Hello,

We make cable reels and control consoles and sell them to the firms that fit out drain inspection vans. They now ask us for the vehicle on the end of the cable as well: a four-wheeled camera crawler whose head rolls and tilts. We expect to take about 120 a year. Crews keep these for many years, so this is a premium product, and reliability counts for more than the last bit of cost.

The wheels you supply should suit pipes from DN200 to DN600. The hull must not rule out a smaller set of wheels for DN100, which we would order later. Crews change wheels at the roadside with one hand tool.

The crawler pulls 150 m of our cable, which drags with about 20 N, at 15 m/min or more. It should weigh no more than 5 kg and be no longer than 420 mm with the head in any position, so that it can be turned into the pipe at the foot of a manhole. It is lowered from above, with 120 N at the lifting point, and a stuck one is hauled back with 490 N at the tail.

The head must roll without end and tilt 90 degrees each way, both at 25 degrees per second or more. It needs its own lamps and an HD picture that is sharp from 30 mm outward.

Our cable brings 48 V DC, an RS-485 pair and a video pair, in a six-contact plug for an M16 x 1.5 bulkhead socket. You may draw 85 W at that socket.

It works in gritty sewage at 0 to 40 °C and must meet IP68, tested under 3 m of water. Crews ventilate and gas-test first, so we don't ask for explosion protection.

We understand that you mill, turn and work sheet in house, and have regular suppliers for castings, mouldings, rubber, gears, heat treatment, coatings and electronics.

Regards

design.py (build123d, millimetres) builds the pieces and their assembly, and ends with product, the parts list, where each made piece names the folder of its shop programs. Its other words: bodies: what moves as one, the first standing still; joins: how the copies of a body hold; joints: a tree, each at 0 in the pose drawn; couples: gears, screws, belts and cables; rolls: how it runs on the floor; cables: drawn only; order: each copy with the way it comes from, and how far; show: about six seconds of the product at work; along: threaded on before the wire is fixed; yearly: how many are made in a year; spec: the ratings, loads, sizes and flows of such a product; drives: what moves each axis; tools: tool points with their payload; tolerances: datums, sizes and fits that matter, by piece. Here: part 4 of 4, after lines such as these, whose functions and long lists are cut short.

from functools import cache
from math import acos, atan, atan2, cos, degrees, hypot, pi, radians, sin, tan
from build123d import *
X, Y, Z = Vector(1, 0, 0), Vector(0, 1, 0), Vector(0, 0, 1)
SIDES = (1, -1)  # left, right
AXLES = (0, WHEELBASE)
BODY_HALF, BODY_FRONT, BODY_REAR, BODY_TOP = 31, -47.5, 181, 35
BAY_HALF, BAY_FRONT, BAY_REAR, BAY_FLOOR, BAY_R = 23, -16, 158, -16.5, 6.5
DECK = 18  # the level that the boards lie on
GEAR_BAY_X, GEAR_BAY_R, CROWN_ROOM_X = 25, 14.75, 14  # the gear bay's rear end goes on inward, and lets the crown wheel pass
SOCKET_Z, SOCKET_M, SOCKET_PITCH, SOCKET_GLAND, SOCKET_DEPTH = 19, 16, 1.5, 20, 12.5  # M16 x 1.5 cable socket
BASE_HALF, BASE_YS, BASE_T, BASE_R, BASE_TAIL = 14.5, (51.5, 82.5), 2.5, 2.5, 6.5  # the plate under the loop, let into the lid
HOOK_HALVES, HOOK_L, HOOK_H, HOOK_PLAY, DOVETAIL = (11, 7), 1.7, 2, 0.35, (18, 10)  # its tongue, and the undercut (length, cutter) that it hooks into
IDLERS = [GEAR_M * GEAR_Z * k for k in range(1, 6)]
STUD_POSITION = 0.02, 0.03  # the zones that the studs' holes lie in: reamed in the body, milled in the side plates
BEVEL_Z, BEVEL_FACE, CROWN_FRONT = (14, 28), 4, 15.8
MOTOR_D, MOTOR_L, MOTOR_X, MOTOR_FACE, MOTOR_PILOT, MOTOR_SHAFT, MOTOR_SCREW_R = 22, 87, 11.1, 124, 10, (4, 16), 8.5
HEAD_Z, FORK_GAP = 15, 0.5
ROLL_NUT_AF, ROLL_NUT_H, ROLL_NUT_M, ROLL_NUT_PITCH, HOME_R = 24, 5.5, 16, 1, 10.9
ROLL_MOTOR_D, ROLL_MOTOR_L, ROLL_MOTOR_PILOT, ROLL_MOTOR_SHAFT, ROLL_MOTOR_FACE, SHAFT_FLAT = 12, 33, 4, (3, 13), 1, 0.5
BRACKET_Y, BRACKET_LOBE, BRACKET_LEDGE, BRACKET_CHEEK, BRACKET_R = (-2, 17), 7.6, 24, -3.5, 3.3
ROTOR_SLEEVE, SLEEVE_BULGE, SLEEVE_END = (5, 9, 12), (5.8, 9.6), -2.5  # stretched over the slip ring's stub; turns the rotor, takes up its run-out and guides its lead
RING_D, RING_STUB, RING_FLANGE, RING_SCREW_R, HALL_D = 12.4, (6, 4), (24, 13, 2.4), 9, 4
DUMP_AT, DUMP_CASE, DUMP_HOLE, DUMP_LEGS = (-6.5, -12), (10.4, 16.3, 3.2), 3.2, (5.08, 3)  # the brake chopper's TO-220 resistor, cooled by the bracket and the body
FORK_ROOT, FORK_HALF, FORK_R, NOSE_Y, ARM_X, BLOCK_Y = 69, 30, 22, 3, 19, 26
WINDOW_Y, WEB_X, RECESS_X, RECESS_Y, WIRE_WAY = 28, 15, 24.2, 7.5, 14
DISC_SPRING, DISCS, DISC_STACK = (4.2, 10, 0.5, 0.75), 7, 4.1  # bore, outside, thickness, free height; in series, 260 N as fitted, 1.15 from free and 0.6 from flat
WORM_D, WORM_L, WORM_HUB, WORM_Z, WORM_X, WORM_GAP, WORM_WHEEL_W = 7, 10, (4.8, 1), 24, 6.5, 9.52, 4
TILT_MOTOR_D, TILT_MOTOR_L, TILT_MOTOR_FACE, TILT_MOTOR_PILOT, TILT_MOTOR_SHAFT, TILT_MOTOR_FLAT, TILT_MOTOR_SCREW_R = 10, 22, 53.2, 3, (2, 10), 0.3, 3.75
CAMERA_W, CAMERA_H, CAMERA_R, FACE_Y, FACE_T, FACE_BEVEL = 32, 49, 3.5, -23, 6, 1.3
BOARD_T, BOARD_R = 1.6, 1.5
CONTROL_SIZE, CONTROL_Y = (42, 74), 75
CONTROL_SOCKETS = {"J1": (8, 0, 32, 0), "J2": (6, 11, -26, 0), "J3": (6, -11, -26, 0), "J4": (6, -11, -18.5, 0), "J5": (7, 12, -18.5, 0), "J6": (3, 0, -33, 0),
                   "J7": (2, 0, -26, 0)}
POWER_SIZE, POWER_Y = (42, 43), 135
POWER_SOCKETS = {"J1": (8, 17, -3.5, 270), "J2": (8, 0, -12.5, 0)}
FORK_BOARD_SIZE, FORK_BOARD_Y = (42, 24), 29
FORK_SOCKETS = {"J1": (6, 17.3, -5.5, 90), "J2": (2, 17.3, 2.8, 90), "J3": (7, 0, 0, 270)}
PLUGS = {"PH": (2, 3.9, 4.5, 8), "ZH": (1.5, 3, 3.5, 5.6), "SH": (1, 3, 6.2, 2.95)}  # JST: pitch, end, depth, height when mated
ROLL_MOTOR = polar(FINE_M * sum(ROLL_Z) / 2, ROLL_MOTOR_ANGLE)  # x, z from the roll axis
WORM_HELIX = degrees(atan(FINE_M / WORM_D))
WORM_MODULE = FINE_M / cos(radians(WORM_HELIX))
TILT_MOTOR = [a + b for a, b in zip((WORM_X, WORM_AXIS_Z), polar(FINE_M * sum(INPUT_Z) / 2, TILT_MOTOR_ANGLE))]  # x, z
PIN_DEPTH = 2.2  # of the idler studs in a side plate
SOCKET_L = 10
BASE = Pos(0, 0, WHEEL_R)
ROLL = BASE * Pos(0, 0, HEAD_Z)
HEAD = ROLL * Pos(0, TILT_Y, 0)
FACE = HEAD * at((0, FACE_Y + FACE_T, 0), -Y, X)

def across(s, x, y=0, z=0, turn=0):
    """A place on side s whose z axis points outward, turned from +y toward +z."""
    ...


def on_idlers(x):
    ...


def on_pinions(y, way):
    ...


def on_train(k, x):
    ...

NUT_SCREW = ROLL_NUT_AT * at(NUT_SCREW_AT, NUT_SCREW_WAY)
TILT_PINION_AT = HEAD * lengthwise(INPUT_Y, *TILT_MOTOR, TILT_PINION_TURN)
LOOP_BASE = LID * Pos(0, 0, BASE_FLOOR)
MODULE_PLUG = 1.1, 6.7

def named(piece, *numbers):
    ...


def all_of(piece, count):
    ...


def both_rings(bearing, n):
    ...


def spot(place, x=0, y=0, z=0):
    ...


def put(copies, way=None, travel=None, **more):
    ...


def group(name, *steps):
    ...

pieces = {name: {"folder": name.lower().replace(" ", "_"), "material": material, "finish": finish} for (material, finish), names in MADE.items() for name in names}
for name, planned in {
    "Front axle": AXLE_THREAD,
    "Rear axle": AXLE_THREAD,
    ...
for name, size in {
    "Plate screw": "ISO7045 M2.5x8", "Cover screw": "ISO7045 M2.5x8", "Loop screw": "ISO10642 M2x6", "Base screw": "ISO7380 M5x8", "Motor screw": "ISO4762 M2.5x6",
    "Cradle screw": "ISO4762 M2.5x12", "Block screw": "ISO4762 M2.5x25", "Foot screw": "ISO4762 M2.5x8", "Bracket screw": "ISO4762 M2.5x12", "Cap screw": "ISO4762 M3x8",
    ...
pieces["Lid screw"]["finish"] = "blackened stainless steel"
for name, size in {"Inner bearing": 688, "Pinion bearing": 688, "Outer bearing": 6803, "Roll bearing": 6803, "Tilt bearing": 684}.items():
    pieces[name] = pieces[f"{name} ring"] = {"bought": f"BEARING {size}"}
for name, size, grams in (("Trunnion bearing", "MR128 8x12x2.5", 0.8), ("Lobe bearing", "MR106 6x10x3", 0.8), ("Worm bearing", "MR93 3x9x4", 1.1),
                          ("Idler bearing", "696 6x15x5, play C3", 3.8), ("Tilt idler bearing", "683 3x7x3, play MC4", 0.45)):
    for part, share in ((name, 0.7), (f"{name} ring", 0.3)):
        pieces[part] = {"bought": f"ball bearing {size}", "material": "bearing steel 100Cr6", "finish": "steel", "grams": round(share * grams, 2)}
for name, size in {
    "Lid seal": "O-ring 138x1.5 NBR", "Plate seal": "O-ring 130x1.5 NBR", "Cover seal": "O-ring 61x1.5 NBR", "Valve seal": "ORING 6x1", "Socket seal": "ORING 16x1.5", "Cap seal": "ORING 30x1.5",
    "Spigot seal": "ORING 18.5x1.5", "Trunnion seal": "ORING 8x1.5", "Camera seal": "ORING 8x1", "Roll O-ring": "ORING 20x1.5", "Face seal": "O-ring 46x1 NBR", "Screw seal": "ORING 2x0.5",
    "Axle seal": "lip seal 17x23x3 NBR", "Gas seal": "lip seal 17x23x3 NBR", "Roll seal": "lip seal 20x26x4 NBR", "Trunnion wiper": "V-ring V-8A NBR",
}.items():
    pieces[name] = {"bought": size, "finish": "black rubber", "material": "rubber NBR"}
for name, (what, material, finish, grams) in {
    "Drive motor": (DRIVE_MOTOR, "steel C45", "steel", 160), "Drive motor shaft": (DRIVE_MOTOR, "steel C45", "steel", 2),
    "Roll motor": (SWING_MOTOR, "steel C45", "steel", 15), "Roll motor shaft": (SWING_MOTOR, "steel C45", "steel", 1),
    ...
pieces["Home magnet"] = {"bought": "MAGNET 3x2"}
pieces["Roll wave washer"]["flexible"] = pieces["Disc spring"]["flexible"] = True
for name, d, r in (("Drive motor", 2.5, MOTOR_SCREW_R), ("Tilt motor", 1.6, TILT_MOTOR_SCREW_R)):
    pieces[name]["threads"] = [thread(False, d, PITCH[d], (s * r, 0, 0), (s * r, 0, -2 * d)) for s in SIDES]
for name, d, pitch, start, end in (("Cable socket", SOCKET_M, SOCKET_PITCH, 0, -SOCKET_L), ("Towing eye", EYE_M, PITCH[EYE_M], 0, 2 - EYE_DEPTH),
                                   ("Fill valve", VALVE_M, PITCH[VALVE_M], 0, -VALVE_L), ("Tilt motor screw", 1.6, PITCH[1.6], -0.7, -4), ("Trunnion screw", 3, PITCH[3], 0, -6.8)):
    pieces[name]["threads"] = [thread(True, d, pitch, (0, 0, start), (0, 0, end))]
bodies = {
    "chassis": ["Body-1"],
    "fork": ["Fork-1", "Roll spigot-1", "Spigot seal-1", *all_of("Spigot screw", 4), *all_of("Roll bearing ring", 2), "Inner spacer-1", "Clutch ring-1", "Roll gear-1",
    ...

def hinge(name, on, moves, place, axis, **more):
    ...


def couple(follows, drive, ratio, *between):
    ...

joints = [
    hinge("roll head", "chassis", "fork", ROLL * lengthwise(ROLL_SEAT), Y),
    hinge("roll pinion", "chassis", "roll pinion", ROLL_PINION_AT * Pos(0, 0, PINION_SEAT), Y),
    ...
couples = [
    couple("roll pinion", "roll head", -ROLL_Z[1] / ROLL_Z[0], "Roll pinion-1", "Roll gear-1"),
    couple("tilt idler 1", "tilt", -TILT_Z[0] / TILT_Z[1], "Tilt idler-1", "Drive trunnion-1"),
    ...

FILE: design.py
# Every screw but the lid's, the loop base's and the wheel bolts, and so the trunnion cap, goes in with medium threadlocker; it is not listed
joins = [
    *[[f"Tyre-{n}", f"Hub-{n}", "overmould"] for n in range(1, 5)],
    *[[c, "Body-1", "press"] for c in all_of("Inner bearing", 4) + all_of("Idler stud", 10) + all_of("Roll bearing", 2)],
    *[[f"Idler bearing-{n}", f"Idler-{n}", "press"] for n in range(1, 11)],
    *[[f"{a}-{n}", f"{b}-{n}", how] for a, b, how in (("Tilt idler bearing", "Tilt idler", "press"), ("Tilt idler bearing ring", "Tilt pin", "glue")) for n in (1, 2)],
    *[[c, "Pinion block-1", "press"] for c in all_of("Pinion bearing", 4) + all_of("Cradle dowel", 2) + all_of("Floor dowel", 2)],
    *[[c, "Roll bracket-1", "press"] for c in all_of("Lobe bearing", 2)],
    *[[c, "Roll pinion-1", "glue"] for c in all_of("Lobe bearing ring", 2)],
    *[[c, "Drive trunnion-1", "press"] for c in all_of("Trunnion wiper", 2)],
    *[[c, "Tilt bracket-1", "press"] for c in all_of("Tilt dowel", 2)],
    *[[c, "Worm shaft-1", "press"] for c in ("Worm-1", "Input gear-1")],
    *[[c, "Fork-1", "press"] for c in all_of("Trunnion bearing", 2) + all_of("Tilt bearing", 2) + all_of("Tilt pin", 2)],
    *[[c, "Faceplate-1", "glue"] for c in ["Lens window-1", *all_of("LED window", 6)]],
    *[[c, "Control board-1", "solder"] for c in ["Brake relay-1", "Hall plug-1", "Dump plug-1", "Supply plug-1", "Roll motor plug-1", "Head plug-1", *all_of("Plug", 2)]],
    *[[c, "Power board-1", "solder"] for c in named("Supply plug", 2, 3)],
    *[[c, "Fork board-1", "solder"] for c in ("Slip ring plug-1", "Tilt motor plug-1", "Camera plug-1")],
    ["Lamp plug-1", "Lamp board-1", "solder"],
    ["Module plug-1", "Camera module-1", "solder"],
    ["Roll seal-1", "Roll cap-1", "press"],
    ["Home magnet-1", "Roll nut-1", "glue"],
    ["Hall switch-1", "Roll bracket-1", "glue"],
    ["Rotor sleeve-1", "Roll spigot-1", "press"],
    ["Rotor sleeve-1", "Slip ring rotor-1", "press"],
    ["Lead bush-1", "Trunnion cap-1", "press"],
    ["Ring magnet-1", "Trunnion cap-1", "glue"],
    ["Worm plug-1", "Tilt bracket-1", "glue"],  # threadlocker keeps its setting
    ["Desiccant-1", "Lid-1", "glue"],  # a pad of double-sided tape
]
drives = [
    {"joint": "roll head", "by": ["Roll motor-1", "Roll motor shaft-1"], "rated": 0.4, "peak": 0.8, "speed": 30},
    {"joint": "tilt", "by": ["Tilt motor-1", "Tilt motor shaft-1"], "rated": 0.2, "peak": 0.4, "speed": 30},
]
wheels, fit_bearings, fit_axles, fit_plates, fit_wheels = [], [], [], [], []
for n, (s, side) in enumerate(zip(SIDES, ("left", "right")), 1):
    out, plate, (front, rear) = s * X, f"{side.capitalize()} side plate-1", (2 * n - 1, 2 * n)
    idlers = range(5 * n - 4, 5 * n + 1)
    for k, end, y in zip((front, rear), ("front", "rear"), AXLES):
        name, axle = f"{side} {end} wheel", f"{end.capitalize()} axle-{n}"
        bodies[name] = [axle, *(f"{piece}-{k}" for piece in ("Hub", "Tyre", "Lock washer", "Wheel bolt", "Axle gear", "Inner bearing ring", "Outer bearing ring"))]
        joints.append(hinge(name, "chassis", name, BASE * across(s, BODY_HALF, y), X))
        joins += [[f"{piece}-{k}", plate, "press"] for piece in ("Outer bearing", "Axle seal", "Gas seal")]
        wheels.append([name, f"Tyre-{k}"])
        fit_bearings.append(put(both_rings("Inner bearing", k), out, 35))
        on_axle = [f"Axle gear-{k}"] + [f"Crown wheel-{n}", f"Axle spacer-{n}"] * (k == rear)
        fit_axles += [group(name, put(axle), *[put(c, -out, 35) for c in on_axle]), put(f"@{name}", out, 45)]
        fit_wheels += [group(f"{name} tyre", put(f"Hub-{k}"), put(f"Tyre-{k}", in_place="poured")), put(f"@{name} tyre", out, 25), put(f"Lock washer-{k}", out, 10), put(f"Wheel bolt-{k}", out, 25)]
    bodies[f"{side} rear wheel"] += [f"Crown wheel-{n}", f"Axle spacer-{n}"]
    bodies[f"{side} pinion"] = [f"Bevel pinion-{n}", f"Drive motor shaft-{n}", *named("Pinion bearing ring", front, rear)]
    joints.append(hinge(f"{side} pinion", "chassis", f"{side} pinion", on_pinions(MOTOR_FACE, 1)[n - 1], Y))
    couples.append(couple(f"{side} pinion", f"{side} rear wheel", s * BEVEL_Z[1] / BEVEL_Z[0], f"Bevel pinion-{n}", f"Crown wheel-{n}"))
    joins += [[c, f"Bevel pinion-{n}", "glue"] for c in named("Pinion bearing ring", front, rear)]
    train = [(f"{side} rear wheel", f"Axle gear-{rear}"), *[(f"idler {k}", f"Idler-{k}") for k in idlers[::-1]], (f"{side} front wheel", f"Axle gear-{front}")]
    couples += [couple(after, before, -1, b, a) for (before, a), (after, b) in zip(train, train[1:])]
    drives.append({"joint": f"{side} rear wheel", "by": [f"Drive motor-{n}", f"Drive motor shaft-{n}"], "rated": 1, "peak": 2.5, "speed": 480})
    for k in idlers:
        bodies[f"idler {k}"] = [f"Idler-{k}", f"Idler bearing-{k}"]
        joints.append(hinge(f"idler {k}", "chassis", f"idler {k}", on_idlers(GEAR_BAY_X)[k - 1], X))
        fit_plates += [group(f"idler {k}", put(f"Idler-{k}"), put(both_rings("Idler bearing", k), out, 10), put(f"Idler stud-{k}", out, 10)), put(f"@idler {k}", out, 15)]
    fit_plates += [put(f"Plate seal-{n}", out, 35),
                   group(f"{side} plate", put(plate), *[put(both_rings("Outer bearing", k), -out, 10) for k in (front, rear)],
                         put(named("Gas seal", front, rear), out, 10), put(named("Axle seal", front, rear), out, 10)),
                   put(f"@{side} plate", out, 35), put(named("Plate screw", *range(11 * n - 10, 11 * n + 1)), out, 12)]
fit_covers = [[put(f"Cover seal-{n}", s * X, 5), put(f"Arm cover-{n}", s * X, 5), put(named("Cover screw", *range(7 * n - 6, 7 * n + 1)), s * X, 10)] for n, s in enumerate(SIDES, 1)]

order = [
    # Camera
    group("lamp", put("Lamp board-1"), put("Lamp plug-1", Y, 10)),
    group("module", put("Camera module-1"), put("Module plug-1", Y, 10)),
    group("face", put("Faceplate-1"), put(all_of("LED window", 6), -Y, 5), put("Lens window-1", Y, 8), put("@lamp", Y, 10), put("@module", Y, 10), put(all_of("Module screw", 2), Y, 20),
          put("Face seal-1", Y, 15)),
    group("camera", put("Camera housing-1"),
          *[step for n, s in enumerate(SIDES, 1) for step in (put(f"Camera seal-{n}", s * X, 5), put(f"Cheek-{n}", s * X, 5), put(named("Cheek screw", 2 * n - 1, 2 * n), s * X, 8),
                                                               put(f"Trunnion wiper-{n}", s * X, 5))]),
    # Head
    group("worm", put("Worm shaft-1"), put("Worm-1", -Y, 20), put(both_rings("Worm bearing", 1), -Y, 6), put(both_rings("Worm bearing", 2), Y, 12)),
    group("tilt motor", put("Tilt bracket-1"), put(all_of("Tilt dowel", 2), X, 6), put("@worm", -Y, 35), put(["Tilt motor-1", "Tilt motor shaft-1"], -Y, 40), put(all_of("Tilt motor screw", 2), Y, 14),
          put("Input gear-1", Y, 6), put("Worm plug-1", -Y, 6), put("Tilt pinion-1", Y, 10), put("Set screw-1", TILT_PINION_AT.x_axis.direction, 8)),
    *[group(f"tilt idler {k}", put(f"Tilt idler-{k}"), put(both_rings("Tilt idler bearing", k), X, 6), put(f"Tilt pin-{k}", -X, 6)) for k in (1, 2)],
    group("fork board", put("Fork board-1"), put(["Slip ring plug-1", "Tilt motor plug-1", "Camera plug-1"], -X, 10)),
    group("head", put("Fork-1"),
          *[step for n, s in enumerate(SIDES, 1) for step in (put(f"Trunnion seal-{n}", s * X, 12), put(both_rings("Trunnion bearing", n), s * X, 12))],
          put("@camera", -Y, 45), put("Drive trunnion-1", X, 60), put("Trunnion screw-1", -Y, 25), put("Trunnion cap-1", -X, 12), put("Lead bush-1", -X, 10),
          put("@face", -Y, 20), put(all_of("Screw seal", 4), -Y, 5), put(all_of("Face screw", 4), -Y, 12),
          *[put(both_rings("Tilt bearing", k), X, 15) for k in (1, 2)], put("Tilt shaft-1", X, 35),
          put("@tilt motor", -X, 55), put(all_of("Tilt bracket screw", 2), -X, 50),
          put("Worm wheel-1", -X, 50, lead=round(pi * WORM_MODULE * WORM_Z / tan(radians(WORM_HELIX))), at=spot(on_train(3, 0))),
          *[put(c, -X, 40) for c in ("Clutch washer-1", *all_of("Disc spring", DISCS), "Clutch nut-1")], put("@tilt idler 1", X, 10), put("@tilt idler 2", X, 10),
          put("Spigot seal-1", Y, 6), put("Roll spigot-1", Y, 6), put(all_of("Spigot screw", 4), Y, 55),
          # The head's three leads are plugged in from outside, on top of the board, before the right cover goes on
          put("@fork board", -X, 15), put(all_of("Fork board screw", 2), -X, 10), put("Ring magnet-1", -X, 6), *fit_covers[0]),
    # Roll joint
    put("Body-1"),
    put(both_rings("Roll bearing", 2), -Y, 30), put("Outer spacer-1", -Y, 26), put("Inner spacer-1", -Y, 26), put(both_rings("Roll bearing", 1), -Y, 15),
    put("Cap seal-1", -Y, 10), group("cap", put("Roll cap-1"), put("Roll O-ring-1", -Y, 8), put("Roll seal-1", -Y, 6)), put("@cap", -Y, 10), put(all_of("Cap screw", 4), -Y, 14),
    put("@head", -Y, 50), group("roll nut", put("Roll nut-1"), put("Home magnet-1", Y, 5)),
    *[put(c, path=[[0, 18, 0], [0, 0, 45]]) for c in ("Clutch ring-1", "Roll gear-1", "Roll wave washer-1", "@roll nut")], put("Nut screw-1", NUT_SCREW.z_axis.direction, 15),
    group("roll drive", put("Roll bracket-1"), *[put(both_rings("Lobe bearing", k), Y, 30) for k in (1, 2)], put("Roll pinion-1", -Y, 10),
          put(["Roll motor-1", "Roll motor shaft-1"], Y, 35), put("Roll motor screw-1", X, 8), put("Hall switch-1", Y, 22),
          put(["Slip ring-1", "Slip ring rotor-1"], Y, 30), put(all_of("Slip ring screw", 2), Y, 20), put("Rotor sleeve-1", -Y, 10), put("Dump resistor-1", Y, 10), put("Dump screw-1", Y, 14)),
    # The rotor's lead goes ahead through the spigot, is drawn out at the open right arm and plugged in there; its spare length lies behind the fork board
    put("@roll drive", path=[[0, 13, 0], [0, 0, 60]]), put(all_of("Bracket screw", 2), Z, 60), *fit_covers[1],
    # Wheel drives
    group("pinions", put("Pinion block-1"), put(all_of("Cradle dowel", 2), -Y, 8), put(all_of("Floor dowel", 2), -Z, 8),
          *[put(both_rings("Pinion bearing", k), Y, 18) for k in range(1, 5)], put(all_of("Bevel pinion", 2), Y, 18)),
    group("motors", put("Motor cradle-1"), *[put([f"Drive motor-{n}", f"Drive motor shaft-{n}"], -Y, 40) for n in (1, 2)], put(all_of("Motor screw", 4), Y, 20),
          put("@pinions", Y, 14), put(all_of("Cradle screw", 2), Y, 16), put("Motor saddle-1", -Y, 12)),
    put("@motors", Z, 60), put([*all_of("Foot screw", 3), "Block screw-1"], Z, 60),
    *fit_bearings, *fit_axles,
    *fit_plates,
    # Tail, boards and lid
    put("Socket seal-1", Y, 5), put("Cable socket-1", Y, 14), put("Towing eye-1", Y, 14), put("Valve seal-1", Y, 5), put("Fill valve-1", Y, 10),
    group("control", put("Control board-1"), put([*all_of("Plug", 2), "Roll motor plug-1", "Head plug-1", "Supply plug-1", "Hall plug-1", "Dump plug-1", "Brake relay-1"], Z, 10)),
    group("power", put("Power board-1"), put(named("Supply plug", 2, 3), Z, 10)),
    put("@control", Z, 25), put("@power", Z, 25), put([*all_of("Board screw", 6), "Post screw-1"], Z, 30),
    group("lid", put("Lid-1"), put("Desiccant-1", -Z, 5)),
    put("Lid seal-1", Z, 5), put("@lid", Z, 15), put(all_of("Lid screw", 8), Z, 14),
    group("loop", put("Loop base-1"), put("Loop-1", Z, 5), put(all_of("Loop screw", 4), -Z, 10)),
    put("@loop", turn={"at": spot(LOOP_BASE, 0, BASE_YS[0] - HOOK_L), "axis": list(X), "angle": 5}, path=[[0, 2.5, 0.25], [0, 0, 15]]), put("Base screw-1", Z, 12),
    *fit_wheels,
]


def lead(d, finish, *points):
    """A cable through (body, frame, point, direction)."""
    return {"d": d, "finish": f"{finish} plastic", "through": [[body, spot(frame, *point), list(way)] for body, frame, point, way in points]}


def plugged(board_y, socket, series="PH"):
    return socket[1], board_y + socket[2], DECK + BOARD_T + PLUGS[series][3]


def inside(d, finish, *points):
    return lead(d, finish, *[("chassis", BASE, *p) for p in points])


def on_fork_board(ref, way):
    """The mouth of a side-entry plug, and the way out of it."""
    _, u, v, _ = FORK_SOCKETS[ref]
    return "fork", HEAD, (-RECESS_X - BOARD_T - 1.9, FORK_BOARD_Y + u + way * PLUGS["SH"][2] / 2, -v), way * Y


ARCH = BODY_TOP + 0.3  # the leads' highest run, under the lid
TAIL = MOTOR_FACE - MOTOR_L
J = {ref: plugged(CONTROL_Y, socket, "ZH" if ref == "J4" else "PH") for ref, socket in CONTROL_SOCKETS.items()}
# Supply: 48 V, up to 4 A, from the console through the rear socket (48 V, 0 V, an RS-485 pair, a video pair). The console's stop button cuts it, and with it all drives.
# With every drive at its peak the crawler takes 3.2 A at 24 V, which is 85 W and 1.8 A at the socket; its fuse is 2.5 A.
# Rails: 24 V 4 A from the power board's converter; 12 V 1 A and 3.3 V 0.1 A on the control board; 3.3 V 30 mA on the fork board, from 12 V.
# 48 V, 24 V and their returns each have two 2 A contacts in the eight-way plugs, and two wires of 0.25 mm2.
# The RS-485 pair has no ground of its own: its transceiver works up to 25 V from the crawler's 0 V, behind a surge array.
# On the control board only the two drive motors have like plugs: the roll motor's is of a smaller series, and the slip ring's has a seventh, empty way.
# Drive motors: 24 V, 1.39 A peak each, chopped by two DRV8871 on the control board; their encoders share the six-way leads (J2, J3).
# Shorted windings brake them: through their drivers while the supply is on, and through the brake relay's resting contacts with it cut.
# Hauling the crawler back by its cable then takes at most the tyres' grip, about 27 N, more.
# The relay's coil is fed ahead of an ideal diode, the two drivers and the brake chopper behind it, so turning motors can't hold the relay in.
# Brake chopper (J7): above 27.8 V, until 26.5 V, it puts the 22 ohm dump resistor across the 24 V rail, and needs no supply but the rail itself.
# That takes 1.26 A; all that the tyres' grip of 27 N can drive back through both motors, at any speed, is 0.6 A. A surge diode stands behind it.
# Roll motor: 12 V, 0.3 A, from a third DRV8871, with its encoder (J4). Hall switch: J6. Pressure sensor (30 bar absolute) and inclinometer: on the control board.
# Slip ring (J5), one ring to each wire: 12 V 0.5 A, 0 V, a serial pair and the video pair; the rotor's own lead runs through the spigot to the fork board (J1).
# Tilt motor: 12 V, 0.2 A, from a DRV8871 on the fork board, which also carries the side-shaft angle sensor; its zero and its field ratio are stored at the first test.
# Camera, 12 V 0.1 A, and lamps, 12 V 0.15 A through the fork board's dimmer: one seven-way lead through the hollow trunnion; two of its wires go on to the lamp board.
# Focus: the camera finds it by itself, or takes it from the console, as a pulse width on that lead's FOCUS wire.
# The leads through the trunnion and from the rear socket are threaded with bare crimps, and take their plugs' shells afterwards.
cables = [
    inside(2.5, "orange", ((0, BODY_REAR - SOCKET_L, SOCKET_Z), -Y), ((0, BAY_REAR, SOCKET_Z + 4), (0.1, -1, 0.6)), ((11, 140, ARCH), (0.6, -1, 0)), (plugged(POWER_Y, POWER_SOCKETS["J1"]), -Z)),
    inside(2.5, "red", (plugged(POWER_Y, POWER_SOCKETS["J2"]), Z), ((0, 114.7, ARCH), -Y), (J["J1"], -Z)),
    inside(2.5, "black", ((MOTOR_X, TAIL, 0), -Y), ((MOTOR_X, TAIL - 8, 9), Z), ((MOTOR_X, TAIL - 5.5, 26), (0, 0.25, 1)), ((MOTOR_X, TAIL + 4.3, ARCH), Y), (J["J2"], -Z)),
    inside(2.5, "black", ((-MOTOR_X, TAIL, 0), -Y), ((-10, TAIL - 8, 9), (0.2, 0, 1)), ((-5.5, TAIL - 5, 26), (0, 0.25, 1)), ((-8.3, TAIL + 4.5, ARCH), (-0.35, 1, 0)), (J["J3"], -Z)),
    inside(2, "blue", ((ROLL_MOTOR[0], ROLL_MOTOR_FACE + ROLL_MOTOR_L, HEAD_Z + ROLL_MOTOR[1]), Y), ((-14, 49, ARCH), (0.2, 1, 0)), (J["J4"], -Z)),
    inside(2.5, "grey", ((0, BRACKET_Y[1] + RING_FLANGE[2], HEAD_Z), Y), ((4, 32, 25), (0.25, 0.5, 1)), ((7.5, 48, ARCH), (0.25, 1, 0)), (J["J5"], -Z)),
    inside(1.5, "yellow", ((0, BRACKET_Y[1], HEAD_Z - HOME_R), Y), ((-1.5, 33, 16), Z), ((-0.5, 36.5, ARCH - 2), Y), (J["J6"], -Z)),
    inside(2, "white", ((DUMP_AT[0], BRACKET_Y[1] + DUMP_CASE[2] / 2, DUMP_AT[1] + DUMP_CASE[1] - DUMP_HOLE + DUMP_LEGS[1]), (0, 0.7, 1)), ((-5, 24, 13), (0.15, 0.3, 1)),
           ((-2.5, 27, 28), (0.15, 0.3, 1)), ((2, 40, ARCH + 0.3), (0.05, 1, 0)), (J["J7"], -Z)),
    lead(2.2, "grey", on_fork_board("J1", 1), ("fork", HEAD, (-20.5, 56.6, 5.5), X), ("fork", HEAD, (-9, 57.8, 4), (1, 0.3, -0.2)), ("fork", HEAD, (-1.5, FORK_ROOT - 2, 1.5), (0.15, 1, -0.1)),
         ("fork", ROLL, (0, SLEEVE_END - ROTOR_SLEEVE[2], 0), Y), ("fork", ROLL, (0, BRACKET_Y[0] - RING_STUB[1], 0), Y)),
    lead(1.2, "red", on_fork_board("J2", 1), ("fork", HEAD, (-22, 55, -3.5), X), ("fork", HEAD, (-16, 49, -5), -Y), ("fork", HEAD, (-15.5, 40, -7), -Y),
         ("fork", HEAD, (TILT_MOTOR[0] - TILT_MOTOR_D / 2, TILT_MOTOR_FACE - TILT_MOTOR_L + 3, TILT_MOTOR[1]), X)),
    lead(1.2, "black", on_fork_board("J3", -1), ("fork", HEAD, (-29.1, 15, 0), -Y), ("fork", HEAD, (-29.1, 3.6, 0), -Y),
         ("camera", HEAD, (-25, -0.3, 0), X), ("camera", HEAD, (-11, 0, 0), X), ("camera", HEAD, (-6.3, -2.6, 2.4), (0.4, -0.6, 0.8)), ("camera", HEAD, (-2, -4.3, MODULE_PLUG[1]), (1, -0.1, 0.3))),
    lead(0.9, "red", ("camera", HEAD, (-7.8, -13.9, 15.5), -Z), ("camera", HEAD, (-9, -12.6, 9.5), (-0.1, 0.5, -1)), ("camera", HEAD, (-9.4, -6, 6), (0.1, 1, -0.2)),
         ("camera", HEAD, (-2, -4, MODULE_PLUG[1] + 1.2), X)),
]


def stud_holes(x, zone):
    return [{"at": [x, y, 0], "position": zone} for y in IDLERS]


tolerances = {
    "Body": {"general": "ISO 2768-mK", "features": [hole for s in SIDES for hole in stud_holes(s * GEAR_BAY_X, STUD_POSITION[0])]},
    **{f"{side} side plate": {"general": "ISO 2768-mK", "features": stud_holes(s * PIN_DEPTH / 2, STUD_POSITION[1])} for s, side in zip(SIDES, ("Left", "Right"))},
}

product = {
    "name": "Pipe inspection camera crawler",
    "yearly": 120,
    "pieces": pieces,
    "bodies": bodies,
    "joins": joins,
    "joints": joints,
    "couples": couples,
    "drives": drives,
    "tools": [{"on": "Faceplate-1", "at": spot(FACE, 0, 0, FACE_T), "payload_kg": 0}],
    "rolls": {"along": list(-Y), "wheels": wheels},
    "cables": cables,
    "order": order,
    "tolerances": tolerances,
    "show": [
        {"move": {"roll": 250}, "seconds": 1.5, "steady": True},
        {"light": True, "seconds": 0.3},
        {"move": {"tilt": -80}, "seconds": 1},
        {"move": {"roll head": 360}, "seconds": 2},
        {"move": {"tilt": 45}, "seconds": 0.8},
        {"move": {"tilt": 0, "roll": 400}, "seconds": 1},
    ],
    "spec": {
        "grams": 4000,
        "volts": 48, "watts": 85, "ip": 68,
        "loads": [{"on": "Towing eye-1", "newtons": 490, "way": list(Y)}, {"on": "Loop-1", "newtons": 120, "way": list(Z)}, {"in": "Body-1", "bar": 0.5}],
    },
}
